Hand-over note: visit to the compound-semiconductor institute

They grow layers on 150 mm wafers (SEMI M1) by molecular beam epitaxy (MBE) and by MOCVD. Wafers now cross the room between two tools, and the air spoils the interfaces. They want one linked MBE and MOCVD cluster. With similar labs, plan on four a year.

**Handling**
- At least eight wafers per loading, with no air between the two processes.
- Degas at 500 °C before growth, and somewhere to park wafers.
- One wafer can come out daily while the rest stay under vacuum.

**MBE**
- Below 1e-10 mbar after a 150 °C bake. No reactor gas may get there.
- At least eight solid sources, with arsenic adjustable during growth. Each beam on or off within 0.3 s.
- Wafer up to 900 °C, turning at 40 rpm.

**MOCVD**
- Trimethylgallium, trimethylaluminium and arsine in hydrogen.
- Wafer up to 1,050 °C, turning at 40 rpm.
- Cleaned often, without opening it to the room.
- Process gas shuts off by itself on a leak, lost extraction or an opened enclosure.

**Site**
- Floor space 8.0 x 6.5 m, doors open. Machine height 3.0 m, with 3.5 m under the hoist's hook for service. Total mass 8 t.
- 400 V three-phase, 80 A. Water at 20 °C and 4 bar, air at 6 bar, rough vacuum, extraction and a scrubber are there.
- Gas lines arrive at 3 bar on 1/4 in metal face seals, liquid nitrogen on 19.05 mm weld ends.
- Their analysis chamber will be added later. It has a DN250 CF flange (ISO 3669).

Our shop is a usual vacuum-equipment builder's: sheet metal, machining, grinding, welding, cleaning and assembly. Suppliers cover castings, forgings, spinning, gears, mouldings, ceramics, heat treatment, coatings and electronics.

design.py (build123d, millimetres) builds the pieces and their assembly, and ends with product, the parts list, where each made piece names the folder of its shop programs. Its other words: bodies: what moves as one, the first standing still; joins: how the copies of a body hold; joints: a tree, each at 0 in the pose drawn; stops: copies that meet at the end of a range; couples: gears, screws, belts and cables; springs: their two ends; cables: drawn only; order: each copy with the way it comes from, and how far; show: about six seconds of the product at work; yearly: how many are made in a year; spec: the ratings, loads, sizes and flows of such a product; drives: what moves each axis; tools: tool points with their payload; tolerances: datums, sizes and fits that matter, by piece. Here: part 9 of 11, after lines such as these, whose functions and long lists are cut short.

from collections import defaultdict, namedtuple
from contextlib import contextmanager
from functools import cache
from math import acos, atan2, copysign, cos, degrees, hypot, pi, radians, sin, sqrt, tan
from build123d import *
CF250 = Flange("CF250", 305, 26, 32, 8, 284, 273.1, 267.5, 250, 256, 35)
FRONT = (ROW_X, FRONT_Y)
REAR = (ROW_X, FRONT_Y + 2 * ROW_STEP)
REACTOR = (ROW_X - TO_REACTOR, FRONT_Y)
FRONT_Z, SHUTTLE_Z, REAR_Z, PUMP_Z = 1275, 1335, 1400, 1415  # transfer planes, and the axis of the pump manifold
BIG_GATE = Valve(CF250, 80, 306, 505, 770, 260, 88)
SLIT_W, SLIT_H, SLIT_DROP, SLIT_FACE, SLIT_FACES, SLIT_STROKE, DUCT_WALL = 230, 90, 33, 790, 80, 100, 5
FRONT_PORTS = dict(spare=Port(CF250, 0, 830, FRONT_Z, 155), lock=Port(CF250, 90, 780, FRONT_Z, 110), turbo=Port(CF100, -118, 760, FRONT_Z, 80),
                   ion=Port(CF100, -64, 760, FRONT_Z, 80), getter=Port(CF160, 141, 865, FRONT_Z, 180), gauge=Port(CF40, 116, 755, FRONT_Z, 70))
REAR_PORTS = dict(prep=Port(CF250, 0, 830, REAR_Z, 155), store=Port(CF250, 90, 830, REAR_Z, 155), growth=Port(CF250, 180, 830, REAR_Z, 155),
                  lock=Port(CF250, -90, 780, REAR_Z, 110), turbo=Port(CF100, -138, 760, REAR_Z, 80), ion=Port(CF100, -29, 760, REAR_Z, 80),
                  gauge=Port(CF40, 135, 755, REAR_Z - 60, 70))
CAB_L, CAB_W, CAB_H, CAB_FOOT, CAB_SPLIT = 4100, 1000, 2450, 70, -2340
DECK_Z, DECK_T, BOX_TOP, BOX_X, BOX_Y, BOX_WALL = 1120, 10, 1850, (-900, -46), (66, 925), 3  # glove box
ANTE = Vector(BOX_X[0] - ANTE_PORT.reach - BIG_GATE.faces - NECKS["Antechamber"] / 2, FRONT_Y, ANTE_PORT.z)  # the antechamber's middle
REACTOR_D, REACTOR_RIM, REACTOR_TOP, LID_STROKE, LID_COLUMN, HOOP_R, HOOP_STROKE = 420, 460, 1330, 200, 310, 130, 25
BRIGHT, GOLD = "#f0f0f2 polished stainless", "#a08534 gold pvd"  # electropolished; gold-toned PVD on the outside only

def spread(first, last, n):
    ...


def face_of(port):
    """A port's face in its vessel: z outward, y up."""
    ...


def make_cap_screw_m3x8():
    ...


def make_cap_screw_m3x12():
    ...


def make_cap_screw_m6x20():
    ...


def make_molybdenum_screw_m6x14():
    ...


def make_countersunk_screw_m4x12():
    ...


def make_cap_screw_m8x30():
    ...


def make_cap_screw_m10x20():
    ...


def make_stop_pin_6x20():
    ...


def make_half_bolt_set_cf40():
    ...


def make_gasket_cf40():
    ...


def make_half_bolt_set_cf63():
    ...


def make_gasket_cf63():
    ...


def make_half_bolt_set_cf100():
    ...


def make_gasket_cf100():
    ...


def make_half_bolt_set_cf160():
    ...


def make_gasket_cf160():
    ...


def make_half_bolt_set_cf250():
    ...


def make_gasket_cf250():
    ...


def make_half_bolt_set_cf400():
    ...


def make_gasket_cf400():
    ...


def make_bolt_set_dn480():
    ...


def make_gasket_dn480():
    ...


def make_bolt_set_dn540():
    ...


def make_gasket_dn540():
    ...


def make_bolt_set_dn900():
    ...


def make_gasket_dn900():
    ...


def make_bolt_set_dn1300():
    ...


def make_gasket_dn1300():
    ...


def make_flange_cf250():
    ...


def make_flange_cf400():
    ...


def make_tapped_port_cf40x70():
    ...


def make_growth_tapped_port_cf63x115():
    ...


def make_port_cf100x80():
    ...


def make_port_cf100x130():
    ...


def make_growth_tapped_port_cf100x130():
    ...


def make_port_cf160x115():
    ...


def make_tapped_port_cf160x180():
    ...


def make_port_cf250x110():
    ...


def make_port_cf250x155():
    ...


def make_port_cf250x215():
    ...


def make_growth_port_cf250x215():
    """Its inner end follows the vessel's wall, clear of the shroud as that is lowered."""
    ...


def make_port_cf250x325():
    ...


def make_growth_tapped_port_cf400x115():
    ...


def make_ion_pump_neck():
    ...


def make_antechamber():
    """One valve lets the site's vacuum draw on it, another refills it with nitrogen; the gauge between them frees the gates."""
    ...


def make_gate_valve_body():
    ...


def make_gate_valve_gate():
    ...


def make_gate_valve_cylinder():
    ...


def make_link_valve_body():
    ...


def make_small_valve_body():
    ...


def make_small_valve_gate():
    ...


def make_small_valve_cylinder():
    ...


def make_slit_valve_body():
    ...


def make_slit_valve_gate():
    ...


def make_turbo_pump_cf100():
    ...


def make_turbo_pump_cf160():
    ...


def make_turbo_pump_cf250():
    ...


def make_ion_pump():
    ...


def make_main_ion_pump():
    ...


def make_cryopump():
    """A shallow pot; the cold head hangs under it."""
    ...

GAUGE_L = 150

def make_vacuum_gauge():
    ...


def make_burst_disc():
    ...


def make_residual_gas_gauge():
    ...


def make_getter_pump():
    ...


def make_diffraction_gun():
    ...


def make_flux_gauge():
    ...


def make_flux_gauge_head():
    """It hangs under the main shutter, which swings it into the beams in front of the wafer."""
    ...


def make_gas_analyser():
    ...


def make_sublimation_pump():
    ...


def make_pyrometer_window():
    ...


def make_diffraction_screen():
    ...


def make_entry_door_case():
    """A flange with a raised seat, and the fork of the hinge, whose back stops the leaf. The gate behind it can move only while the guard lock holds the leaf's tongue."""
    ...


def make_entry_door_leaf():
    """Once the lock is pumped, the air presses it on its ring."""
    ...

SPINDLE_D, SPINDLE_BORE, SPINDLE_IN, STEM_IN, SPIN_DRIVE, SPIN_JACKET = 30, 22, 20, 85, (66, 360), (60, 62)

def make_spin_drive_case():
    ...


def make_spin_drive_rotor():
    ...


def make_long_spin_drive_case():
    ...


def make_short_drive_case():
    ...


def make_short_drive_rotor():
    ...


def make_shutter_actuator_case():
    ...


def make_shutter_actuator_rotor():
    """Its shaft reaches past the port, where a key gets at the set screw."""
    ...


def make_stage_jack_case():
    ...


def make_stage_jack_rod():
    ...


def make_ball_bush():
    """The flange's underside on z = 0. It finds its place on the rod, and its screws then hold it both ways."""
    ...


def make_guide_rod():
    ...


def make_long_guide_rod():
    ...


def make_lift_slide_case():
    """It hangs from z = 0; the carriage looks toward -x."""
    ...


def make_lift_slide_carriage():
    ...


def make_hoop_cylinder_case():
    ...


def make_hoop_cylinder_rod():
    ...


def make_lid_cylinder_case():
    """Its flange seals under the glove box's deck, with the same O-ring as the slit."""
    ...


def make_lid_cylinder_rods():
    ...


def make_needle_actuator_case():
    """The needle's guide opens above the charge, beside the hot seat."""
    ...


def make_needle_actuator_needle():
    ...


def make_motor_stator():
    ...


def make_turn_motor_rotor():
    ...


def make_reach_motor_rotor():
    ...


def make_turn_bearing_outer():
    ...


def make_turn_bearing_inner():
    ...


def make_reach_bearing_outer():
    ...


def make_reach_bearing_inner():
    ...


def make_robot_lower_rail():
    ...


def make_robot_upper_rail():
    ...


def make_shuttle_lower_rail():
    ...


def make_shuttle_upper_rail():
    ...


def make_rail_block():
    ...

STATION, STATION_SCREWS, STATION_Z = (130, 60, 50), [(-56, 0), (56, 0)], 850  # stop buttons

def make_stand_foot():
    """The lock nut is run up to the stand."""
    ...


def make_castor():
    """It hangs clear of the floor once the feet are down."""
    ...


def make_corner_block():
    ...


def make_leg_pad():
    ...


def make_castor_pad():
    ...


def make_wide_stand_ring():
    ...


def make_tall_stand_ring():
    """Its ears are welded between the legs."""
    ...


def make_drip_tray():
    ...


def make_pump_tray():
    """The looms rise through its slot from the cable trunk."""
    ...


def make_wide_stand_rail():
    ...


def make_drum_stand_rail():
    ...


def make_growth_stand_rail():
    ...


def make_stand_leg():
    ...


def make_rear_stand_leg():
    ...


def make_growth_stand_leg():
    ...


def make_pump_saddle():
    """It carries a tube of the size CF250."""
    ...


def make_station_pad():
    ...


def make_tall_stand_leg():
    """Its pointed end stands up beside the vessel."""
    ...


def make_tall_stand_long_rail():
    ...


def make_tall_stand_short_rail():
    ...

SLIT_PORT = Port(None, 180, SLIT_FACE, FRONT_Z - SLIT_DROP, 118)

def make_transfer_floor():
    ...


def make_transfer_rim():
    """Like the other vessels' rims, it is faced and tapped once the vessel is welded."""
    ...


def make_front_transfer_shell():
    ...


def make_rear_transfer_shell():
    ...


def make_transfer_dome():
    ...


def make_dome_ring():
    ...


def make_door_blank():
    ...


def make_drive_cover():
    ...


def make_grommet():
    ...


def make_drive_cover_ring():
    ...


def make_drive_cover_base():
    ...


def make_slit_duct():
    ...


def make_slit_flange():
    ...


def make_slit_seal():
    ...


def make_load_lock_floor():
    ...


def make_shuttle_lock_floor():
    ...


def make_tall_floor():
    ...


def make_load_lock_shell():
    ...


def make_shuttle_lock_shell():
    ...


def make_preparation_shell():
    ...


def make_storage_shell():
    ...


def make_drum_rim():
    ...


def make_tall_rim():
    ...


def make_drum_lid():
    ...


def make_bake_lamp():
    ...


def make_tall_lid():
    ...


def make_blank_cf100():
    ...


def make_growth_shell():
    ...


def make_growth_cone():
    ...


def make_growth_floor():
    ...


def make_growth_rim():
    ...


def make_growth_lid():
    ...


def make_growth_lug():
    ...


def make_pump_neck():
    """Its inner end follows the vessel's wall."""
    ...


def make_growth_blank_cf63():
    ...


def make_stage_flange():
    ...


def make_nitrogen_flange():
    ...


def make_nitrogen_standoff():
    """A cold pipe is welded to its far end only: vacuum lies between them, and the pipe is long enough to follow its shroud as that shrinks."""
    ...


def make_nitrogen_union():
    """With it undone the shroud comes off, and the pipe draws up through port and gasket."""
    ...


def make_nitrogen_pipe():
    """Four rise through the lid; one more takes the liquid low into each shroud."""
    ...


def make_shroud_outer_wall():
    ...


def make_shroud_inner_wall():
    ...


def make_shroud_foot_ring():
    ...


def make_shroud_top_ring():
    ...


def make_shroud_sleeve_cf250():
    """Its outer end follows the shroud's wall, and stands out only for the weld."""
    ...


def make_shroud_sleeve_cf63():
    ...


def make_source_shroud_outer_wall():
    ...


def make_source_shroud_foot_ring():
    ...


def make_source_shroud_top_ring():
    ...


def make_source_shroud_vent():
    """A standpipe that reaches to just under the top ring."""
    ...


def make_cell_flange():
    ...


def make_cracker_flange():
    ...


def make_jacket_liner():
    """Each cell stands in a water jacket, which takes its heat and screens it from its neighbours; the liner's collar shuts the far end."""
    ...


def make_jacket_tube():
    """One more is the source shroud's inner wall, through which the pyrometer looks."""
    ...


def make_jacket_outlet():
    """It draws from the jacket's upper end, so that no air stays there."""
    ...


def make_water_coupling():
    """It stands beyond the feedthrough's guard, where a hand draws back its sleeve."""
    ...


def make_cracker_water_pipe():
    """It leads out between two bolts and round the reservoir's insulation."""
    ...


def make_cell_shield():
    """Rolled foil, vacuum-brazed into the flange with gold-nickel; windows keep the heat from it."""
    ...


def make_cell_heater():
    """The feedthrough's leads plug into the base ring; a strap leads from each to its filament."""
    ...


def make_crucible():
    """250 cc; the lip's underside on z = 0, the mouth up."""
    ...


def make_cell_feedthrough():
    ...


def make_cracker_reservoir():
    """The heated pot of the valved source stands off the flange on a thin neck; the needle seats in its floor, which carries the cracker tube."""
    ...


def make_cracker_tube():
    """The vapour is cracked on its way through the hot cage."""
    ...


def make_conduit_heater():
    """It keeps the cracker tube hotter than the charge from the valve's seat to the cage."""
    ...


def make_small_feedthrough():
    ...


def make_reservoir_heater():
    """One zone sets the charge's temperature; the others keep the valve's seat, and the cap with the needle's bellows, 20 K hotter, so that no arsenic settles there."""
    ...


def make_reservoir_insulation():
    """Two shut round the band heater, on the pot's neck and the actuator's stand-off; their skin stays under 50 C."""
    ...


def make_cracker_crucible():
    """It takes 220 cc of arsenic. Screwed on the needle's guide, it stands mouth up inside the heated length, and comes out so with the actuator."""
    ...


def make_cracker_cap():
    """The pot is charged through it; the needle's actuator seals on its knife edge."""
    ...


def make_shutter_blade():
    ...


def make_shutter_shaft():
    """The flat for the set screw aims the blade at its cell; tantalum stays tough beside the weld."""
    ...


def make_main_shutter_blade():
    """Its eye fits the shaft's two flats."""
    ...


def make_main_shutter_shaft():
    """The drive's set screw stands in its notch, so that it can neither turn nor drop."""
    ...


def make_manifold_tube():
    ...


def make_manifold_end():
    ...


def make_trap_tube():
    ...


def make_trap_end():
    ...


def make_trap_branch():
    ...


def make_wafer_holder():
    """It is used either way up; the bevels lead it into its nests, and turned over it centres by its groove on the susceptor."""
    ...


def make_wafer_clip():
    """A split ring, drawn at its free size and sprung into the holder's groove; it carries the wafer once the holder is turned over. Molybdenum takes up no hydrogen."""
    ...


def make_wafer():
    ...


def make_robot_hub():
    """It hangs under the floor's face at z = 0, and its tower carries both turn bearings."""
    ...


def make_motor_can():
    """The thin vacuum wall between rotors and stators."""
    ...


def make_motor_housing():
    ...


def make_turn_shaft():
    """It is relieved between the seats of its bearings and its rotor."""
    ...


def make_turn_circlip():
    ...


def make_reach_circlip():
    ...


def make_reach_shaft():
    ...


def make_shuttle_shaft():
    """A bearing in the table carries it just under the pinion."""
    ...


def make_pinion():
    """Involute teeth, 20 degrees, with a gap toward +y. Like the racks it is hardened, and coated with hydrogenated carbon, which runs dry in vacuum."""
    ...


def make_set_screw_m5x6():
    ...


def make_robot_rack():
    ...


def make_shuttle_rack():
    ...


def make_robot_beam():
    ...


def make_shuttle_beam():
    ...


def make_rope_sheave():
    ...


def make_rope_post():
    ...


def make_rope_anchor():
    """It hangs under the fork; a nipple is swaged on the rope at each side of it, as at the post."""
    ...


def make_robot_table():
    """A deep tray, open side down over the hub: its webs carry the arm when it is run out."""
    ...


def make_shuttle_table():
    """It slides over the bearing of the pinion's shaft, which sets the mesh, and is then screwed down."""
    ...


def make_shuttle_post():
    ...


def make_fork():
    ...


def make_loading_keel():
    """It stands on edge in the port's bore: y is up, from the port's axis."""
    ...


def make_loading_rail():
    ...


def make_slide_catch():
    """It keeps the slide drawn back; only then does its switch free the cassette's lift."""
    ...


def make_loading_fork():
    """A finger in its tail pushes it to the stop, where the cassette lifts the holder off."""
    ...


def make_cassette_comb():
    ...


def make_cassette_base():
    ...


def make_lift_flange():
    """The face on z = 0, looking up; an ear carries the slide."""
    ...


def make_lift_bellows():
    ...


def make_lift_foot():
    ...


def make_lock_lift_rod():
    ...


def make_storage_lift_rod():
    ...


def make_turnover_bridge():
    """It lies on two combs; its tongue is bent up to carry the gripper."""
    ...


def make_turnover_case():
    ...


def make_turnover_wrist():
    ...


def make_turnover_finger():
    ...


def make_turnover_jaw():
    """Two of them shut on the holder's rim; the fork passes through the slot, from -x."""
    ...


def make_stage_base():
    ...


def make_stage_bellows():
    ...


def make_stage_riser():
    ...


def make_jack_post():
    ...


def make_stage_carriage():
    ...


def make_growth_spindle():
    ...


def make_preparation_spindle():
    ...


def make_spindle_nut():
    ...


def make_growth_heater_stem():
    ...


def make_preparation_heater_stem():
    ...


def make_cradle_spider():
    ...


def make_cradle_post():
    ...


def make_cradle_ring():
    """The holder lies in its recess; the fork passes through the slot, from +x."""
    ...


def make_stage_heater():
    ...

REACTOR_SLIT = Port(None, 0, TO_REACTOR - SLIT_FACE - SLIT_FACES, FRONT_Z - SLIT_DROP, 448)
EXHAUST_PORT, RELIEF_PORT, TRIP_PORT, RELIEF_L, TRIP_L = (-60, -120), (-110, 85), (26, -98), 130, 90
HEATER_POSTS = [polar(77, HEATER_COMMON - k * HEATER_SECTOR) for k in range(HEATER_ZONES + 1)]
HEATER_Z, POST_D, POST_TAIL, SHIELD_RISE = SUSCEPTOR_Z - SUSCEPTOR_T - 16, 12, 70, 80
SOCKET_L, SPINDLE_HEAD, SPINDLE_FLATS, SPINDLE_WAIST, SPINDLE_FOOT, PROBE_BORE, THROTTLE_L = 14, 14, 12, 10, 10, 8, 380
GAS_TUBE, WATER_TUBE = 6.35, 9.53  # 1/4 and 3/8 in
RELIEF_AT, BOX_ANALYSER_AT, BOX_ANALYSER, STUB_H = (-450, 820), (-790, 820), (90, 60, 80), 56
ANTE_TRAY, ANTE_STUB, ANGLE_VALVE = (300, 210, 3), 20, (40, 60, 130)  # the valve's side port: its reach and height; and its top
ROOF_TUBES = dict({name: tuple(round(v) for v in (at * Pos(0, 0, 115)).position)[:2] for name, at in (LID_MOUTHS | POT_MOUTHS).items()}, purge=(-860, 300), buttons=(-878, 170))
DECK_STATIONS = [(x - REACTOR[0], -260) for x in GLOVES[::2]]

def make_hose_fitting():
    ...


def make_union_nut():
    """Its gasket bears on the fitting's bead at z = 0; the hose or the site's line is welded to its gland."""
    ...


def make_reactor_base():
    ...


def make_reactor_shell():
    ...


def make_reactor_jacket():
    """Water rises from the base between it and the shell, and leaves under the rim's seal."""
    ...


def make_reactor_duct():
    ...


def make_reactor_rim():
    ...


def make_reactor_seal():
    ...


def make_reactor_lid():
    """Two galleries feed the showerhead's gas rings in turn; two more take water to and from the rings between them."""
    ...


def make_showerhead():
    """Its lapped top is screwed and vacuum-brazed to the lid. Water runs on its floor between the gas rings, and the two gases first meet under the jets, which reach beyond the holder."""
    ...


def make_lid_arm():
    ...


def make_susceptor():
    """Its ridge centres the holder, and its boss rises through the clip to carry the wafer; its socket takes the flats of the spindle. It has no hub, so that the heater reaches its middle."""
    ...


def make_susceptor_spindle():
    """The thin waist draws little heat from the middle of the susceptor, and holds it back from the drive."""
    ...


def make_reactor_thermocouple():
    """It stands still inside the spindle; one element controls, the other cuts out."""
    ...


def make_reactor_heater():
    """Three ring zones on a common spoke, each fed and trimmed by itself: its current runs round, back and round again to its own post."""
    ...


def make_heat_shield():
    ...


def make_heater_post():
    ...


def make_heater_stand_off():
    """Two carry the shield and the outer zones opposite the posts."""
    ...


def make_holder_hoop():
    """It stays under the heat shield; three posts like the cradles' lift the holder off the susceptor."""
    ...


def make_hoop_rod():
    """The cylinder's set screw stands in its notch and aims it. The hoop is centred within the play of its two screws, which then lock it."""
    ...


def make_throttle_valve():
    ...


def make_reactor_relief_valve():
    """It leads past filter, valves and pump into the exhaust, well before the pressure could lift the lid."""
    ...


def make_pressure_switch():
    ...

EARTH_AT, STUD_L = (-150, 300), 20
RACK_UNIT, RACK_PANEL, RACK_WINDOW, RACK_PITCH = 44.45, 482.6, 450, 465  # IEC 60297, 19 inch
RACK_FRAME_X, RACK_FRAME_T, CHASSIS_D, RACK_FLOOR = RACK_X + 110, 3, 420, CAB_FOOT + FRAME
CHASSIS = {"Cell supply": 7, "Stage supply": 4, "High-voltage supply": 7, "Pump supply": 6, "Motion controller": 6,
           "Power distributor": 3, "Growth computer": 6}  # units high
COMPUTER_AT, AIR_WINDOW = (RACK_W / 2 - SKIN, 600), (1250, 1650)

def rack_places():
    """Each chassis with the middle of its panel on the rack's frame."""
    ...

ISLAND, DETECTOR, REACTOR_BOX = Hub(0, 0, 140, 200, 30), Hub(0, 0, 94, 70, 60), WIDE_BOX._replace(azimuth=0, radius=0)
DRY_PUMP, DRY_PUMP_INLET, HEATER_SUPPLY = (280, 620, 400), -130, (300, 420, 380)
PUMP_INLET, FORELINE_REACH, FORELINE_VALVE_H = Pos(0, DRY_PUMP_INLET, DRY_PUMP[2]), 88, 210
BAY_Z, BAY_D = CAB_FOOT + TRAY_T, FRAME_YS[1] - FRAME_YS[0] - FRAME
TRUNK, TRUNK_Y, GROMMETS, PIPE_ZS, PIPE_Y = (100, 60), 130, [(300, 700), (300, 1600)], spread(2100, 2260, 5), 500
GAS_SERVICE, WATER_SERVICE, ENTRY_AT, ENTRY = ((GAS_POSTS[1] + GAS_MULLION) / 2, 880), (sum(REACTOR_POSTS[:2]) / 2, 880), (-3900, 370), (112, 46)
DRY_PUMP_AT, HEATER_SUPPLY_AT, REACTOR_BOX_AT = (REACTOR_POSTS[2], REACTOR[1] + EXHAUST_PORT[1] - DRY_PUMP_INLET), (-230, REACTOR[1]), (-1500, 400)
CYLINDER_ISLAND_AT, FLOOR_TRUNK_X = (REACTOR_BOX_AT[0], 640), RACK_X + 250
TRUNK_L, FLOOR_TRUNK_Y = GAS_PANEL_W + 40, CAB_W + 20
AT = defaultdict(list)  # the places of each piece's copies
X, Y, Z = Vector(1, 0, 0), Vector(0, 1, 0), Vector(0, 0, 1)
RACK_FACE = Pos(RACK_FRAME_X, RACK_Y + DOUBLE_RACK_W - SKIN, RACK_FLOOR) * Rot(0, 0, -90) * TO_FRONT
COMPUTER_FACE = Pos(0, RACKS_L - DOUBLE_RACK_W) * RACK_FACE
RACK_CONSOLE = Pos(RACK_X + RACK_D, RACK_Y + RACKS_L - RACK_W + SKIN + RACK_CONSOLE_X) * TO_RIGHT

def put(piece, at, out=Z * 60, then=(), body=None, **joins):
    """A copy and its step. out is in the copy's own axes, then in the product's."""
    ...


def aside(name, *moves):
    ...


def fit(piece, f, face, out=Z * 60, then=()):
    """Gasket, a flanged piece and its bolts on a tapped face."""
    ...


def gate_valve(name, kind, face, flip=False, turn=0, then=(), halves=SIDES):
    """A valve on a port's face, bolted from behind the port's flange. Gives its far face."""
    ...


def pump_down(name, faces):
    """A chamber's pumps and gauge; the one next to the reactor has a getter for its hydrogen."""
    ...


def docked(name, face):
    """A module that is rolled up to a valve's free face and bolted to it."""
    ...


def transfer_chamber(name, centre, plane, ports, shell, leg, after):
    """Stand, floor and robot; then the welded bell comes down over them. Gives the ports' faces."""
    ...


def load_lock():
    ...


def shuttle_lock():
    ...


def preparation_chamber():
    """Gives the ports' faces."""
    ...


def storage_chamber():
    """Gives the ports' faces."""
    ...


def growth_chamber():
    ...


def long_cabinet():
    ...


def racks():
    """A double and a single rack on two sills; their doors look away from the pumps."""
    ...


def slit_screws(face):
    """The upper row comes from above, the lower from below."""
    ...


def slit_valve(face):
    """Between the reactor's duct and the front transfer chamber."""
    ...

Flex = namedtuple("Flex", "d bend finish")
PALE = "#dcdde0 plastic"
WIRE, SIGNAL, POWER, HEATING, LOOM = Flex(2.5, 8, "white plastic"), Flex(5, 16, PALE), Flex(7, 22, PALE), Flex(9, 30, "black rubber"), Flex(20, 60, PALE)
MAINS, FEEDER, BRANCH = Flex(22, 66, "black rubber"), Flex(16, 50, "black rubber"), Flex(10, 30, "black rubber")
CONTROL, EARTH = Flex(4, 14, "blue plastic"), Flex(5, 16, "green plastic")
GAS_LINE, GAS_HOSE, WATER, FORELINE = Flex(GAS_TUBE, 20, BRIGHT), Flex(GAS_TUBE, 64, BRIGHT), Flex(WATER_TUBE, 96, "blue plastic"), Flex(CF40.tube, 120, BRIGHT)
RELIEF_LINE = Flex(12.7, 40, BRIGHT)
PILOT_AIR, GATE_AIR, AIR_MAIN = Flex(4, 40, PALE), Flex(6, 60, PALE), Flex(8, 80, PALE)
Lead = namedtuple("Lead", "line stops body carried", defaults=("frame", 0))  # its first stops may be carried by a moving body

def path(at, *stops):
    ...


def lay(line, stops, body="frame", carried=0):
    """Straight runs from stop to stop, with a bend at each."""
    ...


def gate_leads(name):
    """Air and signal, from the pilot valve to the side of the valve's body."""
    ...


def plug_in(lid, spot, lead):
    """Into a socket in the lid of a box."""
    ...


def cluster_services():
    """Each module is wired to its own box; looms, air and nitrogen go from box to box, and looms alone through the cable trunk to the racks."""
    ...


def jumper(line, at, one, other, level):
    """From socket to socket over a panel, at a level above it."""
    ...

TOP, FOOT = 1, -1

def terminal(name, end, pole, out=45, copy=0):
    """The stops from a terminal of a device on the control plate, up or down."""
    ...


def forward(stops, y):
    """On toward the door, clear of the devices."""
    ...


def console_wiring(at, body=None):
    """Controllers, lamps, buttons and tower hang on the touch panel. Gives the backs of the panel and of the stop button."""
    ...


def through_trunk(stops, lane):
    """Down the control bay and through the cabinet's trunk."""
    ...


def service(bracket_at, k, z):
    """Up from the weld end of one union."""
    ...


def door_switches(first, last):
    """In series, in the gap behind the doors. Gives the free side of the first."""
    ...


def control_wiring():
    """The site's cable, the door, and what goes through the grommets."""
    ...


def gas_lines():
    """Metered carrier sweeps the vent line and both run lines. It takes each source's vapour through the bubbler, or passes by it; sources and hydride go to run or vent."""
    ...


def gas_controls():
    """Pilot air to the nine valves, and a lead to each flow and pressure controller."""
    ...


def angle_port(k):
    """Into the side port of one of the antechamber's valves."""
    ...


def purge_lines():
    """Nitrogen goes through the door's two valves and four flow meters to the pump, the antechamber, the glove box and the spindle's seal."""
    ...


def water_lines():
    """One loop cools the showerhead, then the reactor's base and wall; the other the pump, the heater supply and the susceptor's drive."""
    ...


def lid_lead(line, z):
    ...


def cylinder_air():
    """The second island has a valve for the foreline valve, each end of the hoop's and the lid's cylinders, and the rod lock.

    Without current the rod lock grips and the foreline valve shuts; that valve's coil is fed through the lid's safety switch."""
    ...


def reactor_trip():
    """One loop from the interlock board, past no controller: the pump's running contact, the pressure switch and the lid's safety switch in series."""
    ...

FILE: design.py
def reactor_wiring():
    """Power comes through the cabinet's trunk; the connector box serves the cylinders' switches, gates, throttle and thermocouple."""
    here, box, pump, supply = Pos(*REACTOR, DECK_Z), Pos(*REACTOR_BOX_AT, BAY_Z + REACTOR_BOX.high), AT["Process pump"][0], AT["Heater supply"][0]
    level = TRUNK[1] - 12
    lay(FEEDER, through_trunk(terminal("Contactor", FOOT, 1, 70, 1), -4) + path(supply, (0, TRUNK_Y - 4 - HEATER_SUPPLY_AT[1], level), (0, -HEATER_SUPPLY[1] / 2, level)))
    lay(BRANCH, through_trunk(terminal("Circuit breakers", TOP, 10), 12) + path(pump, (0, TRUNK_Y + 12 - DRY_PUMP_AT[1], level), (0, -DRY_PUMP[1] / 2, level)))
    socket = path(box, (0, TRUNK_Y + 36 - REACTOR_BOX_AT[1], -20), (0, -REACTOR_BOX.wide / 2, -20))
    lay(FEEDER._replace(finish=PALE), through_trunk(terminal("Process controller", FOOT, 15, 60), 36) + socket)
    lay(POWER, [*through_trunk(terminal("Stepper drive", FOOT, 3), -19), Vector(REACTOR[0] + 90, TRUNK_Y - 19, BAY_Z + level),
                *path(here, (90, TRUNK_Y - 19 - REACTOR[1], -100), (90, 0, -100), (SPIN_DRIVE[0] / 2, 0, -100))])
    for (x, y), pole in zip(HEATER_POSTS, spread(-75, 75, len(HEATER_POSTS))):
        lay(FEEDER, path(supply, (0, pole, HEATER_SUPPLY[2]), (0, pole, 520)) + path(here, (x, y, BAY_Z + 520 - DECK_Z), (x, y, -POST_TAIL)))
    port, exhaust = path(pump * PUMP_INLET, (FORELINE_REACH, 0, FORELINE_REACH))[0], path(pump * Pos(0, DRY_PUMP[1] / 2 + 20), (0, 0, 450), (0, 0, 164))
    lay(FORELINE, [*path(here, (*EXHAUST_PORT, -THROTTLE_L), (*EXHAUST_PORT, port.Z - DECK_Z)), port])
    lay(RELIEF_LINE, path(here, (*RELIEF_PORT, -RELIEF_L), (*RELIEF_PORT, exhaust[0].Z - DECK_Z)) + exhaust)
    lay(AIR_MAIN, service(WATER_SERVICE, 4, 450) + path(box, (-30, 60, 450 - box.position.Z), (-30, 60)))
    site, valve = service(WATER_SERVICE, 5, ANTE.Z), angle_port(1)
    lay(Flex(WATER_TUBE, 30, BRIGHT), [*site, Vector(valve[0].X, site[-1].Y, ANTE.Z), *valve])  # to the site's vacuum
    leads = [Lead(SIGNAL, path(here, (-HOOP_R, -10, -120), (-HOOP_R, -10, -200))), lid_lead(SIGNAL, -250),
             Lead(SIGNAL, path(here * Pos(*EXHAUST_PORT), (-55, 0, -280), (-120, 0, -280))), Lead(SIGNAL, path(here, (0, 0, -SPIN_DRIVE[1]), (0, 0, -420))),
             Lead(SIGNAL, path(pump, (-100, 60, DRY_PUMP[2] - 40), (-100, 60, 480))), Lead(SIGNAL, path(supply, (-100, 160, HEATER_SUPPLY[2] - 30), (-100, 160, 450)))]
    for gate in ("antechamber inner gate", "antechamber outer gate"):
        leads += [Lead(line, [*stops, Vector(stops[-1].X, stops[-1].Y, 1000)]) for line, stops, body, carried in gate_leads(gate)]
    analyser, side, high = AT["Glove box analyser"][0], -BOX_ANALYSER[0] / 2, STUB_H + 20
    leads.append(Lead(SIGNAL, path(analyser, (side, 0, high), (-200, 0, high), (-200, 0, -900))))
    for at, end, aside_by in (*[(at, ANGLE_VALVE[2], Vector()) for at in AT["Angle valve"]], (AT["Vacuum gauge"][0], GAUGE_L, Vector(60, -200))):
        top, clear = path(at, (0, 0, end), (0, 0, end + 20))
        leads.append(Lead(SIGNAL, [top, clear, clear + aside_by - Z * 40, Vector(clear.X, clear.Y, 1000) + aside_by]))
    left, right = [Pos(*REACTOR, DECK_Z + 25) * Pos(*spot) for spot in DECK_STATIONS]
    x, y = ROOF_TUBES["buttons"]
    lay(SIGNAL, path(right, (0, -STATION[1] / 2), (0, -60)) + path(left, (20, -60), (20, -STATION[1] / 2)))
    leads.append(Lead(SIGNAL, path(left, (-20, -STATION[1] / 2), (-20, -60)) + path(Pos(x, y), (0, 0, DECK_Z + 25), (0, 0, BOX_TOP + 60), (-120, 0, BOX_TOP + 60), (-120, 0, 980))))
    for k, lead in enumerate(leads):
        plug_in(box, (30 - 20 * (k % 3), 45 - 22 * (k // 3)), lead)


def rack_wiring():
    """Power, bus and stop circuit come through the floor trunk to the distributor, which feeds each chassis."""
    *fed, (x, z) = [spot for name, spot in rack_places()]
    back, computer = -CHASSIS_D, COMPUTER_FACE * Pos(*COMPUTER_AT)
    for k, (line, start) in enumerate(((FEEDER, terminal("Circuit breakers", TOP, 4, 60)), (BRANCH._replace(finish=PALE), terminal("Process controller", FOOT, 12)))):
        hole, lane = (ENTRY_AT[0] + 34 * k, ENTRY_AT[1]), FLOOR_TRUNK_X - 15 + 30 * k
        rise = path(RACK_FACE, *[(x + 110 + 40 * k, high, back - out) for high, out in ((34 - RACK_FLOOR, 90), (z, 90), (z, 0))])
        past = FLOOR_TRUNK_Y + TRUNK_L + 130 - 40 * k
        under = path(Location(), (hole[0], 320, 330), (*hole, 200), (*hole, 12), (lane, 620, 12), (lane, CAB_W - 60, 34), (lane, past, 34))
        lay(line, [*forward(start, 320), *under, *rise])
    for k, spot in enumerate(fed):
        for line, dz in ((BRANCH, -30), (SIGNAL, 30)):
            jumper(line, RACK_FACE, (x - 200 + 35 * k, z + dz, back), (spot[0] + 40, spot[1] + dz, back), back - 100 - 11 * k)
    for line, dx in ((POWER, 180), (SIGNAL, 200)):
        one, other = [path(at, (0, 0, back), (0, 0, back - 40), (0, 12 - at.position.Z, back - 40)) for at in (RACK_FACE * Pos(x + dx, z), computer * Pos(dx - 80, 0))]
        lay(line, one + other[::-1])
    for k, (line, stops) in enumerate(zip((POWER, CONTROL, EARTH), (*console_wiring(RACK_CONSOLE), path(AT["Earth stud"][1], (0, 0, STUD_L), (0, 0, 90))))):
        lay(line, stops + path(computer, (-100 * k, 60, back - 110), (-100 * k, 60, back)))
    for switches, name in ((door_switches(8, 10), "Power distributor"), (door_switches(10, 11), "Growth computer")):
        socket, last = (AT[name][0] * Pos(-100, CHASSIS[name] * RACK_UNIT / 2 - 1.4, -100)).position, switches[-1]
        lay(CONTROL, [*switches, Vector(socket.X, last.Y, last.Z), Vector(socket.X, socket.Y, last.Z), socket])


def cabinet_services():
    control_wiring()
    gas_lines()
    gas_controls()
    purge_lines()
    water_lines()
    reactor_wiring()
    cylinder_air()
    reactor_trip()
    rack_wiring()


def cluster():
    """Module after module is docked, starting at the long cabinet. The tall chambers roll on their castors, and take what overhangs only once they are bolted on."""
    long_cabinet()
    slit_valve(Pos(*REACTOR) * face_of(REACTOR_SLIT))
    slit = Pos(*FRONT) * face_of(SLIT_PORT)
    with aside("front transfer chamber", X * 600):
        front = transfer_chamber("front", FRONT, FRONT_Z, FRONT_PORTS, "Front transfer shell", "Stand leg", {"slit gate": SLIT_STROKE})
        fit("Door blank", CF250, gate_valve("front spare gate", "Gate", front["spare"]))
        put("Slit seal", slit, Z * 20)
    slit_screws(slit)
    with docked("load lock", gate_valve("front lock gate", "Link", front["lock"], turn=180)):  # the valve hangs down
        lock = load_lock()
    with docked("shuttle lock", gate_valve("shuttle gate", "Gate", lock["shuttle"])):
        shuttle_lock()
    with docked("rear transfer chamber", gate_valve("rear lock gate", "Link", lock["rear"], turn=180)):  # the valve hangs down
        rear = transfer_chamber("rear", REAR, REAR_Z, REAR_PORTS, "Rear transfer shell", "Rear stand leg", {"growth gate": BIG_GATE.stroke})
    with docked("preparation chamber", gate_valve("preparation gate", "Link", rear["prep"])):
        preparation = preparation_chamber()
    pump_down("preparation", preparation)
    fit("Door blank", CF250, gate_valve("preparation spare gate", "Gate", preparation["spare"]))
    with docked("storage chamber", gate_valve("storage gate", "Link", rear["store"], flip=True)):
        storage = storage_chamber()
    pump_down("storage", storage)
    with docked("growth chamber", gate_valve("growth gate", "Link", rear["growth"], flip=True)):
        growth_chamber()
    racks()
    cluster_services()
    cabinet_services()


cluster()

if __name__ == "__main__":
    assembly = Compound(children=[
        *[at * make_cap_screw_m3x8() for at in AT["Cap screw M3x8"]],  # Cap screw M3x8
        *[at * make_cap_screw_m3x12() for at in AT["Cap screw M3x12"]],  # Cap screw M3x12
        *[at * make_cap_screw_m6x20() for at in AT["Cap screw M6x20"]],  # Cap screw M6x20
        *[at * make_molybdenum_screw_m6x14() for at in AT["Molybdenum screw M6x14"]],  # Molybdenum screw M6x14
        *[at * make_countersunk_screw_m4x12() for at in AT["Countersunk screw M4x12"]],  # Countersunk screw M4x12
        *[at * make_cap_screw_m8x30() for at in AT["Cap screw M8x30"]],  # Cap screw M8x30
        *[at * make_cap_screw_m10x20() for at in AT["Cap screw M10x20"]],  # Cap screw M10x20
        *[at * make_stop_pin_6x20() for at in AT["Stop pin 6x20"]],  # Stop pin 6x20
        *[at * make_half_bolt_set_cf40() for at in AT["Half bolt set CF40"]],  # Half bolt set CF40
        *[at * make_gasket_cf40() for at in AT["Gasket CF40"]],  # Gasket CF40
        *[at * make_half_bolt_set_cf63() for at in AT["Half bolt set CF63"]],  # Half bolt set CF63
        *[at * make_gasket_cf63() for at in AT["Gasket CF63"]],  # Gasket CF63
        *[at * make_half_bolt_set_cf100() for at in AT["Half bolt set CF100"]],  # Half bolt set CF100
        *[at * make_gasket_cf100() for at in AT["Gasket CF100"]],  # Gasket CF100
        *[at * make_half_bolt_set_cf160() for at in AT["Half bolt set CF160"]],  # Half bolt set CF160
        *[at * make_gasket_cf160() for at in AT["Gasket CF160"]],  # Gasket CF160
        *[at * make_half_bolt_set_cf250() for at in AT["Half bolt set CF250"]],  # Half bolt set CF250
        *[at * make_gasket_cf250() for at in AT["Gasket CF250"]],  # Gasket CF250
        *[at * make_half_bolt_set_cf400() for at in AT["Half bolt set CF400"]],  # Half bolt set CF400
        *[at * make_gasket_cf400() for at in AT["Gasket CF400"]],  # Gasket CF400
        *[at * make_bolt_set_dn480() for at in AT["Bolt set DN480"]],  # Bolt set DN480
        *[at * make_gasket_dn480() for at in AT["Gasket DN480"]],  # Gasket DN480
        *[at * make_bolt_set_dn540() for at in AT["Bolt set DN540"]],  # Bolt set DN540
        *[at * make_gasket_dn540() for at in AT["Gasket DN540"]],  # Gasket DN540
        *[at * make_bolt_set_dn900() for at in AT["Bolt set DN900"]],  # Bolt set DN900
        *[at * make_gasket_dn900() for at in AT["Gasket DN900"]],  # Gasket DN900
        *[at * make_bolt_set_dn1300() for at in AT["Bolt set DN1300"]],  # Bolt set DN1300
        *[at * make_gasket_dn1300() for at in AT["Gasket DN1300"]],  # Gasket DN1300
        *[at * make_flange_cf250() for at in AT["Flange CF250"]],  # Flange CF250
        *[at * make_flange_cf400() for at in AT["Flange CF400"]],  # Flange CF400
        *[at * make_tapped_port_cf40x70() for at in AT["Tapped port CF40x70"]],  # Tapped port CF40x70
        *[at * make_growth_tapped_port_cf63x115() for at in AT["Growth tapped port CF63x115"]],  # Growth tapped port CF63x115
        *[at * make_port_cf100x80() for at in AT["Port CF100x80"]],  # Port CF100x80
        *[at * make_port_cf100x130() for at in AT["Port CF100x130"]],  # Port CF100x130
        *[at * make_growth_tapped_port_cf100x130() for at in AT["Growth tapped port CF100x130"]],  # Growth tapped port CF100x130
        *[at * make_port_cf160x115() for at in AT["Port CF160x115"]],  # Port CF160x115
        *[at * make_tapped_port_cf160x180() for at in AT["Tapped port CF160x180"]],  # Tapped port CF160x180
        *[at * make_port_cf250x110() for at in AT["Port CF250x110"]],  # Port CF250x110
        *[at * make_port_cf250x155() for at in AT["Port CF250x155"]],  # Port CF250x155
        *[at * make_port_cf250x215() for at in AT["Port CF250x215"]],  # Port CF250x215
        *[at * make_growth_port_cf250x215() for at in AT["Growth port CF250x215"]],  # Growth port CF250x215
        *[at * make_port_cf250x325() for at in AT["Port CF250x325"]],  # Port CF250x325
        *[at * make_growth_tapped_port_cf400x115() for at in AT["Growth tapped port CF400x115"]],  # Growth tapped port CF400x115
        *[at * make_ion_pump_neck() for at in AT["Ion pump neck"]],  # Ion pump neck
        *[at * make_antechamber() for at in AT["Antechamber"]],  # Antechamber
        *[at * make_gate_valve_body() for at in AT["Gate valve body"]],  # Gate valve body
        *[at * make_gate_valve_gate() for at in AT["Gate valve gate"]],  # Gate valve gate
        *[at * make_gate_valve_cylinder() for at in AT["Gate valve cylinder"]],  # Gate valve cylinder
        *[at * make_link_valve_body() for at in AT["Link valve body"]],  # Link valve body
        *[at * make_small_valve_body() for at in AT["Small valve body"]],  # Small valve body
        *[at * make_small_valve_gate() for at in AT["Small valve gate"]],  # Small valve gate
        *[at * make_small_valve_cylinder() for at in AT["Small valve cylinder"]],  # Small valve cylinder
        *[at * make_slit_valve_body() for at in AT["Slit valve body"]],  # Slit valve body
        *[at * make_slit_valve_gate() for at in AT["Slit valve gate"]],  # Slit valve gate
        *[at * make_turbo_pump_cf100() for at in AT["Turbo pump CF100"]],  # Turbo pump CF100
        *[at * make_turbo_pump_cf160() for at in AT["Turbo pump CF160"]],  # Turbo pump CF160
        *[at * make_turbo_pump_cf250() for at in AT["Turbo pump CF250"]],  # Turbo pump CF250
        *[at * make_ion_pump() for at in AT["Ion pump"]],  # Ion pump
        *[at * make_main_ion_pump() for at in AT["Main ion pump"]],  # Main ion pump
        *[at * make_cryopump() for at in AT["Cryopump"]],  # Cryopump
        *[at * make_vacuum_gauge() for at in AT["Vacuum gauge"]],  # Vacuum gauge
        *[at * make_burst_disc() for at in AT["Burst disc"]],  # Burst disc
        *[at * make_residual_gas_gauge() for at in AT["Residual gas gauge"]],  # Residual gas gauge
        *[at * make_getter_pump() for at in AT["Getter pump"]],  # Getter pump
        *[at * make_diffraction_gun() for at in AT["Diffraction gun"]],  # Diffraction gun
        *[at * make_flux_gauge() for at in AT["Flux gauge"]],  # Flux gauge
        *[at * make_flux_gauge_head() for at in AT["Flux gauge head"]],  # Flux gauge head
        *[at * make_gas_analyser() for at in AT["Gas analyser"]],  # Gas analyser
        *[at * make_sublimation_pump() for at in AT["Sublimation pump"]],  # Sublimation pump
        *[at * make_pyrometer_window() for at in AT["Pyrometer window"]],  # Pyrometer window
        *[at * make_diffraction_screen() for at in AT["Diffraction screen"]],  # Diffraction screen
        *[at * make_entry_door_case() for at in AT["Entry door case"]],  # Entry door case
        *[at * make_entry_door_leaf() for at in AT["Entry door leaf"]],  # Entry door leaf
        *[at * make_spin_drive_case() for at in AT["Spin drive case"]],  # Spin drive case
        *[at * make_spin_drive_rotor() for at in AT["Spin drive rotor"]],  # Spin drive rotor
        *[at * make_long_spin_drive_case() for at in AT["Long spin drive case"]],  # Long spin drive case
        *[at * make_short_drive_case() for at in AT["Short drive case"]],  # Short drive case
        *[at * make_short_drive_rotor() for at in AT["Short drive rotor"]],  # Short drive rotor
        *[at * make_shutter_actuator_case() for at in AT["Shutter actuator case"]],  # Shutter actuator case
        *[at * make_shutter_actuator_rotor() for at in AT["Shutter actuator rotor"]],  # Shutter actuator rotor
        *[at * make_stage_jack_case() for at in AT["Stage jack case"]],  # Stage jack case
        *[at * make_stage_jack_rod() for at in AT["Stage jack rod"]],  # Stage jack rod
        *[at * make_ball_bush() for at in AT["Ball bush"]],  # Ball bush
        *[at * make_guide_rod() for at in AT["Guide rod"]],  # Guide rod
        *[at * make_long_guide_rod() for at in AT["Long guide rod"]],  # Long guide rod
        *[at * make_lift_slide_case() for at in AT["Lift slide case"]],  # Lift slide case
        *[at * make_lift_slide_carriage() for at in AT["Lift slide carriage"]],  # Lift slide carriage
        *[at * make_hoop_cylinder_case() for at in AT["Hoop cylinder case"]],  # Hoop cylinder case
        *[at * make_hoop_cylinder_rod() for at in AT["Hoop cylinder rod"]],  # Hoop cylinder rod
        *[at * make_lid_cylinder_case() for at in AT["Lid cylinder case"]],  # Lid cylinder case
        *[at * make_lid_cylinder_rods() for at in AT["Lid cylinder rods"]],  # Lid cylinder rods
        *[at * make_needle_actuator_case() for at in AT["Needle actuator case"]],  # Needle actuator case
        *[at * make_needle_actuator_needle() for at in AT["Needle actuator needle"]],  # Needle actuator needle
        *[at * make_motor_stator() for at in AT["Motor stator"]],  # Motor stator
        *[at * make_turn_motor_rotor() for at in AT["Turn motor rotor"]],  # Turn motor rotor
        *[at * make_reach_motor_rotor() for at in AT["Reach motor rotor"]],  # Reach motor rotor
        *[at * make_turn_bearing_outer() for at in AT["Turn bearing outer"]],  # Turn bearing outer
        *[at * make_turn_bearing_inner() for at in AT["Turn bearing inner"]],  # Turn bearing inner
        *[at * make_reach_bearing_outer() for at in AT["Reach bearing outer"]],  # Reach bearing outer
        *[at * make_reach_bearing_inner() for at in AT["Reach bearing inner"]],  # Reach bearing inner
        *[at * make_robot_lower_rail() for at in AT["Robot lower rail"]],  # Robot lower rail
        *[at * make_robot_upper_rail() for at in AT["Robot upper rail"]],  # Robot upper rail
        *[at * make_shuttle_lower_rail() for at in AT["Shuttle lower rail"]],  # Shuttle lower rail
        *[at * make_shuttle_upper_rail() for at in AT["Shuttle upper rail"]],  # Shuttle upper rail
        *[at * make_rail_block() for at in AT["Rail block"]],  # Rail block
        *[at * make_stand_foot() for at in AT["Stand foot"]],  # Stand foot
        *[at * make_castor() for at in AT["Castor"]],  # Castor
        *[at * make_corner_block() for at in AT["Corner block"]],  # Corner block
        *[at * make_leg_pad() for at in AT["Leg pad"]],  # Leg pad
        *[at * make_castor_pad() for at in AT["Castor pad"]],  # Castor pad
        *[at * make_wide_stand_ring() for at in AT["Wide stand ring"]],  # Wide stand ring
        *[at * make_tall_stand_ring() for at in AT["Tall stand ring"]],  # Tall stand ring
        *[at * make_drip_tray() for at in AT["Drip tray"]],  # Drip tray
        *[at * make_pump_tray() for at in AT["Pump tray"]],  # Pump tray
        *[at * make_wide_stand_rail() for at in AT["Wide stand rail"]],  # Wide stand rail
        *[at * make_drum_stand_rail() for at in AT["Drum stand rail"]],  # Drum stand rail
        *[at * make_growth_stand_rail() for at in AT["Growth stand rail"]],  # Growth stand rail
        *[at * make_stand_leg() for at in AT["Stand leg"]],  # Stand leg
        *[at * make_rear_stand_leg() for at in AT["Rear stand leg"]],  # Rear stand leg
        *[at * make_growth_stand_leg() for at in AT["Growth stand leg"]],  # Growth stand leg
        *[at * make_pump_saddle() for at in AT["Pump saddle"]],  # Pump saddle
        *[at * make_station_pad() for at in AT["Station pad"]],  # Station pad
        *[at * make_tall_stand_leg() for at in AT["Tall stand leg"]],  # Tall stand leg
        *[at * make_tall_stand_long_rail() for at in AT["Tall stand long rail"]],  # Tall stand long rail
        *[at * make_tall_stand_short_rail() for at in AT["Tall stand short rail"]],  # Tall stand short rail
        *[at * make_transfer_floor() for at in AT["Transfer floor"]],  # Transfer floor
        *[at * make_transfer_rim() for at in AT["Transfer rim"]],  # Transfer rim
        *[at * make_front_transfer_shell() for at in AT["Front transfer shell"]],  # Front transfer shell
        *[at * make_rear_transfer_shell() for at in AT["Rear transfer shell"]],  # Rear transfer shell
        *[at * make_transfer_dome() for at in AT["Transfer dome"]],  # Transfer dome
        *[at * make_dome_ring() for at in AT["Dome ring"]],  # Dome ring
        *[at * make_door_blank() for at in AT["Door blank"]],  # Door blank
        *[at * make_drive_cover() for at in AT["Drive cover"]],  # Drive cover
        *[at * make_grommet() for at in AT["Grommet"]],  # Grommet
        *[at * make_drive_cover_ring() for at in AT["Drive cover ring"]],  # Drive cover ring
        *[at * make_drive_cover_base() for at in AT["Drive cover base"]],  # Drive cover base
        *[at * make_slit_duct() for at in AT["Slit duct"]],  # Slit duct
        *[at * make_slit_flange() for at in AT["Slit flange"]],  # Slit flange
        *[at * make_slit_seal() for at in AT["Slit seal"]],  # Slit seal
        *[at * make_load_lock_floor() for at in AT["Load lock floor"]],  # Load lock floor
        *[at * make_shuttle_lock_floor() for at in AT["Shuttle lock floor"]],  # Shuttle lock floor
        *[at * make_tall_floor() for at in AT["Tall floor"]],  # Tall floor
        *[at * make_load_lock_shell() for at in AT["Load lock shell"]],  # Load lock shell
        *[at * make_shuttle_lock_shell() for at in AT["Shuttle lock shell"]],  # Shuttle lock shell
        *[at * make_preparation_shell() for at in AT["Preparation shell"]],  # Preparation shell
        *[at * make_storage_shell() for at in AT["Storage shell"]],  # Storage shell
        *[at * make_drum_rim() for at in AT["Drum rim"]],  # Drum rim
        *[at * make_tall_rim() for at in AT["Tall rim"]],  # Tall rim
        *[at * make_drum_lid() for at in AT["Drum lid"]],  # Drum lid
        *[at * make_bake_lamp() for at in AT["Bake lamp"]],  # Bake lamp
        *[at * make_tall_lid() for at in AT["Tall lid"]],  # Tall lid
        *[at * make_blank_cf100() for at in AT["Blank CF100"]],  # Blank CF100
        *[at * make_growth_shell() for at in AT["Growth shell"]],  # Growth shell
        *[at * make_growth_cone() for at in AT["Growth cone"]],  # Growth cone
        *[at * make_growth_floor() for at in AT["Growth floor"]],  # Growth floor
        *[at * make_growth_rim() for at in AT["Growth rim"]],  # Growth rim
        *[at * make_growth_lid() for at in AT["Growth lid"]],  # Growth lid
        *[at * make_growth_lug() for at in AT["Growth lug"]],  # Growth lug
        *[at * make_pump_neck() for at in AT["Pump neck"]],  # Pump neck
        *[at * make_growth_blank_cf63() for at in AT["Growth blank CF63"]],  # Growth blank CF63
        *[at * make_stage_flange() for at in AT["Stage flange"]],  # Stage flange
        *[at * make_nitrogen_flange() for at in AT["Nitrogen flange"]],  # Nitrogen flange
        *[at * make_nitrogen_standoff() for at in AT["Nitrogen standoff"]],  # Nitrogen standoff
        *[at * make_nitrogen_union() for at in AT["Nitrogen union"]],  # Nitrogen union
        *[at * make_nitrogen_pipe() for at in AT["Nitrogen pipe"]],  # Nitrogen pipe
        *[at * make_shroud_outer_wall() for at in AT["Shroud outer wall"]],  # Shroud outer wall
        *[at * make_shroud_inner_wall() for at in AT["Shroud inner wall"]],  # Shroud inner wall
        *[at * make_shroud_foot_ring() for at in AT["Shroud foot ring"]],  # Shroud foot ring
        *[at * make_shroud_top_ring() for at in AT["Shroud top ring"]],  # Shroud top ring
        *[at * make_shroud_sleeve_cf250() for at in AT["Shroud sleeve CF250"]],  # Shroud sleeve CF250
        *[at * make_shroud_sleeve_cf63() for at in AT["Shroud sleeve CF63"]],  # Shroud sleeve CF63
        *[at * make_source_shroud_outer_wall() for at in AT["Source shroud outer wall"]],  # Source shroud outer wall
        *[at * make_source_shroud_foot_ring() for at in AT["Source shroud foot ring"]],  # Source shroud foot ring
        *[at * make_source_shroud_top_ring() for at in AT["Source shroud top ring"]],  # Source shroud top ring
        *[at * make_source_shroud_vent() for at in AT["Source shroud vent"]],  # Source shroud vent
        *[at * make_cell_flange() for at in AT["Cell flange"]],  # Cell flange
        *[at * make_cracker_flange() for at in AT["Cracker flange"]],  # Cracker flange
        *[at * make_jacket_liner() for at in AT["Jacket liner"]],  # Jacket liner
        *[at * make_jacket_tube() for at in AT["Jacket tube"]],  # Jacket tube
        *[at * make_jacket_outlet() for at in AT["Jacket outlet"]],  # Jacket outlet
        *[at * make_water_coupling() for at in AT["Water coupling"]],  # Water coupling
        *[at * make_cracker_water_pipe() for at in AT["Cracker water pipe"]],  # Cracker water pipe
        *[at * make_cell_shield() for at in AT["Cell shield"]],  # Cell shield
        *[at * make_cell_heater() for at in AT["Cell heater"]],  # Cell heater
        *[at * make_crucible() for at in AT["Crucible"]],  # Crucible
        *[at * make_cell_feedthrough() for at in AT["Cell feedthrough"]],  # Cell feedthrough
        *[at * make_cracker_reservoir() for at in AT["Cracker reservoir"]],  # Cracker reservoir
        *[at * make_cracker_tube() for at in AT["Cracker tube"]],  # Cracker tube

        *[at * make_conduit_heater() for at in AT["Conduit heater"]],  # Conduit heater
        *[at * make_small_feedthrough() for at in AT["Small feedthrough"]],  # Small feedthrough
        *[at * make_reservoir_heater() for at in AT["Reservoir heater"]],  # Reservoir heater
        *[at * make_reservoir_insulation() for at in AT["Reservoir insulation"]],  # Reservoir insulation
        *[at * make_cracker_crucible() for at in AT["Cracker crucible"]],  # Cracker crucible
        *[at * make_cracker_cap() for at in AT["Cracker cap"]],  # Cracker cap
        *[at * make_shutter_blade() for at in AT["Shutter blade"]],  # Shutter blade
        *[at * make_shutter_shaft() for at in AT["Shutter shaft"]],  # Shutter shaft
        *[at * make_main_shutter_blade() for at in AT["Main shutter blade"]],  # Main shutter blade
        *[at * make_main_shutter_shaft() for at in AT["Main shutter shaft"]],  # Main shutter shaft
        *[at * make_manifold_tube() for at in AT["Manifold tube"]],  # Manifold tube
        *[at * make_manifold_end() for at in AT["Manifold end"]],  # Manifold end
        *[at * make_trap_tube() for at in AT["Trap tube"]],  # Trap tube
        *[at * make_trap_end() for at in AT["Trap end"]],  # Trap end
        *[at * make_trap_branch() for at in AT["Trap branch"]],  # Trap branch
        *[at * make_wafer_holder() for at in AT["Wafer holder"]],  # Wafer holder
        *[at * make_wafer_clip() for at in AT["Wafer clip"]],  # Wafer clip
        *[at * make_wafer() for at in AT["Wafer"]],  # Wafer
        *[at * make_robot_hub() for at in AT["Robot hub"]],  # Robot hub
        *[at * make_motor_can() for at in AT["Motor can"]],  # Motor can
        *[at * make_motor_housing() for at in AT["Motor housing"]],  # Motor housing
        *[at * make_turn_shaft() for at in AT["Turn shaft"]],  # Turn shaft
        *[at * make_turn_circlip() for at in AT["Turn circlip"]],  # Turn circlip
        *[at * make_reach_circlip() for at in AT["Reach circlip"]],  # Reach circlip
        *[at * make_reach_shaft() for at in AT["Reach shaft"]],  # Reach shaft
        *[at * make_shuttle_shaft() for at in AT["Shuttle shaft"]],  # Shuttle shaft
        *[at * make_pinion() for at in AT["Pinion"]],  # Pinion
        *[at * make_set_screw_m5x6() for at in AT["Set screw M5x6"]],  # Set screw M5x6
        *[at * make_robot_rack() for at in AT["Robot rack"]],  # Robot rack
        *[at * make_shuttle_rack() for at in AT["Shuttle rack"]],  # Shuttle rack
        *[at * make_robot_beam() for at in AT["Robot beam"]],  # Robot beam
        *[at * make_shuttle_beam() for at in AT["Shuttle beam"]],  # Shuttle beam
        *[at * make_rope_sheave() for at in AT["Rope sheave"]],  # Rope sheave
        *[at * make_rope_post() for at in AT["Rope post"]],  # Rope post
        *[at * make_rope_anchor() for at in AT["Rope anchor"]],  # Rope anchor
        *[at * make_robot_table() for at in AT["Robot table"]],  # Robot table
        *[at * make_shuttle_table() for at in AT["Shuttle table"]],  # Shuttle table
        *[at * make_shuttle_post() for at in AT["Shuttle post"]],  # Shuttle post
        *[at * make_fork() for at in AT["Fork"]],  # Fork
        *[at * make_loading_keel() for at in AT["Loading keel"]],  # Loading keel
        *[at * make_loading_rail() for at in AT["Loading rail"]],  # Loading rail
        *[at * make_slide_catch() for at in AT["Slide catch"]],  # Slide catch
        *[at * make_loading_fork() for at in AT["Loading fork"]],  # Loading fork
        *[at * make_cassette_comb() for at in AT["Cassette comb"]],  # Cassette comb
        *[at * make_cassette_base() for at in AT["Cassette base"]],  # Cassette base
        *[at * make_lift_flange() for at in AT["Lift flange"]],  # Lift flange
        *[at * make_lift_bellows() for at in AT["Lift bellows"]],  # Lift bellows
        *[at * make_lift_foot() for at in AT["Lift foot"]],  # Lift foot
        *[at * make_lock_lift_rod() for at in AT["Lock lift rod"]],  # Lock lift rod
        *[at * make_storage_lift_rod() for at in AT["Storage lift rod"]],  # Storage lift rod
        *[at * make_turnover_bridge() for at in AT["Turnover bridge"]],  # Turnover bridge
        *[at * make_turnover_case() for at in AT["Turnover case"]],  # Turnover case
        *[at * make_turnover_wrist() for at in AT["Turnover wrist"]],  # Turnover wrist
        *[at * make_turnover_finger() for at in AT["Turnover finger"]],  # Turnover finger
        *[at * make_turnover_jaw() for at in AT["Turnover jaw"]],  # Turnover jaw
        *[at * make_stage_base() for at in AT["Stage base"]],  # Stage base
        *[at * make_stage_bellows() for at in AT["Stage bellows"]],  # Stage bellows
        *[at * make_stage_riser() for at in AT["Stage riser"]],  # Stage riser
        *[at * make_jack_post() for at in AT["Jack post"]],  # Jack post
        *[at * make_stage_carriage() for at in AT["Stage carriage"]],  # Stage carriage
        *[at * make_growth_spindle() for at in AT["Growth spindle"]],  # Growth spindle
        *[at * make_preparation_spindle() for at in AT["Preparation spindle"]],  # Preparation spindle
        *[at * make_spindle_nut() for at in AT["Spindle nut"]],  # Spindle nut
        *[at * make_growth_heater_stem() for at in AT["Growth heater stem"]],  # Growth heater stem
        *[at * make_preparation_heater_stem() for at in AT["Preparation heater stem"]],  # Preparation heater stem
        *[at * make_cradle_spider() for at in AT["Cradle spider"]],  # Cradle spider
        *[at * make_cradle_post() for at in AT["Cradle post"]],  # Cradle post
        *[at * make_cradle_ring() for at in AT["Cradle ring"]],  # Cradle ring
        *[at * make_stage_heater() for at in AT["Stage heater"]],  # Stage heater
        *[at * make_hose_fitting() for at in AT["Hose fitting"]],  # Hose fitting
        *[at * make_union_nut() for at in AT["Union nut"]],  # Union nut
        *[at * make_reactor_base() for at in AT["Reactor base"]],  # Reactor base
        *[at * make_reactor_shell() for at in AT["Reactor shell"]],  # Reactor shell
        *[at * make_reactor_jacket() for at in AT["Reactor jacket"]],  # Reactor jacket
        *[at * make_reactor_duct() for at in AT["Reactor duct"]],  # Reactor duct
        *[at * make_reactor_rim() for at in AT["Reactor rim"]],  # Reactor rim
        *[at * make_reactor_seal() for at in AT["Reactor seal"]],  # Reactor seal
        *[at * make_reactor_lid() for at in AT["Reactor lid"]],  # Reactor lid
        *[at * make_showerhead() for at in AT["Showerhead"]],  # Showerhead
        *[at * make_lid_arm() for at in AT["Lid arm"]],  # Lid arm
        *[at * make_susceptor() for at in AT["Susceptor"]],  # Susceptor
        *[at * make_susceptor_spindle() for at in AT["Susceptor spindle"]],  # Susceptor spindle
        *[at * make_reactor_thermocouple() for at in AT["Reactor thermocouple"]],  # Reactor thermocouple
        *[at * make_reactor_heater() for at in AT["Reactor heater"]],  # Reactor heater
        *[at * make_heat_shield() for at in AT["Heat shield"]],  # Heat shield
        *[at * make_heater_post() for at in AT["Heater post"]],  # Heater post
        *[at * make_heater_stand_off() for at in AT["Heater stand-off"]],  # Heater stand-off
        *[at * make_holder_hoop() for at in AT["Holder hoop"]],  # Holder hoop
        *[at * make_hoop_rod() for at in AT["Hoop rod"]],  # Hoop rod
        *[at * make_throttle_valve() for at in AT["Throttle valve"]],  # Throttle valve
        *[at * make_reactor_relief_valve() for at in AT["Reactor relief valve"]],  # Reactor relief valve
        *[at * make_pressure_switch() for at in AT["Pressure switch"]],  # Pressure switch
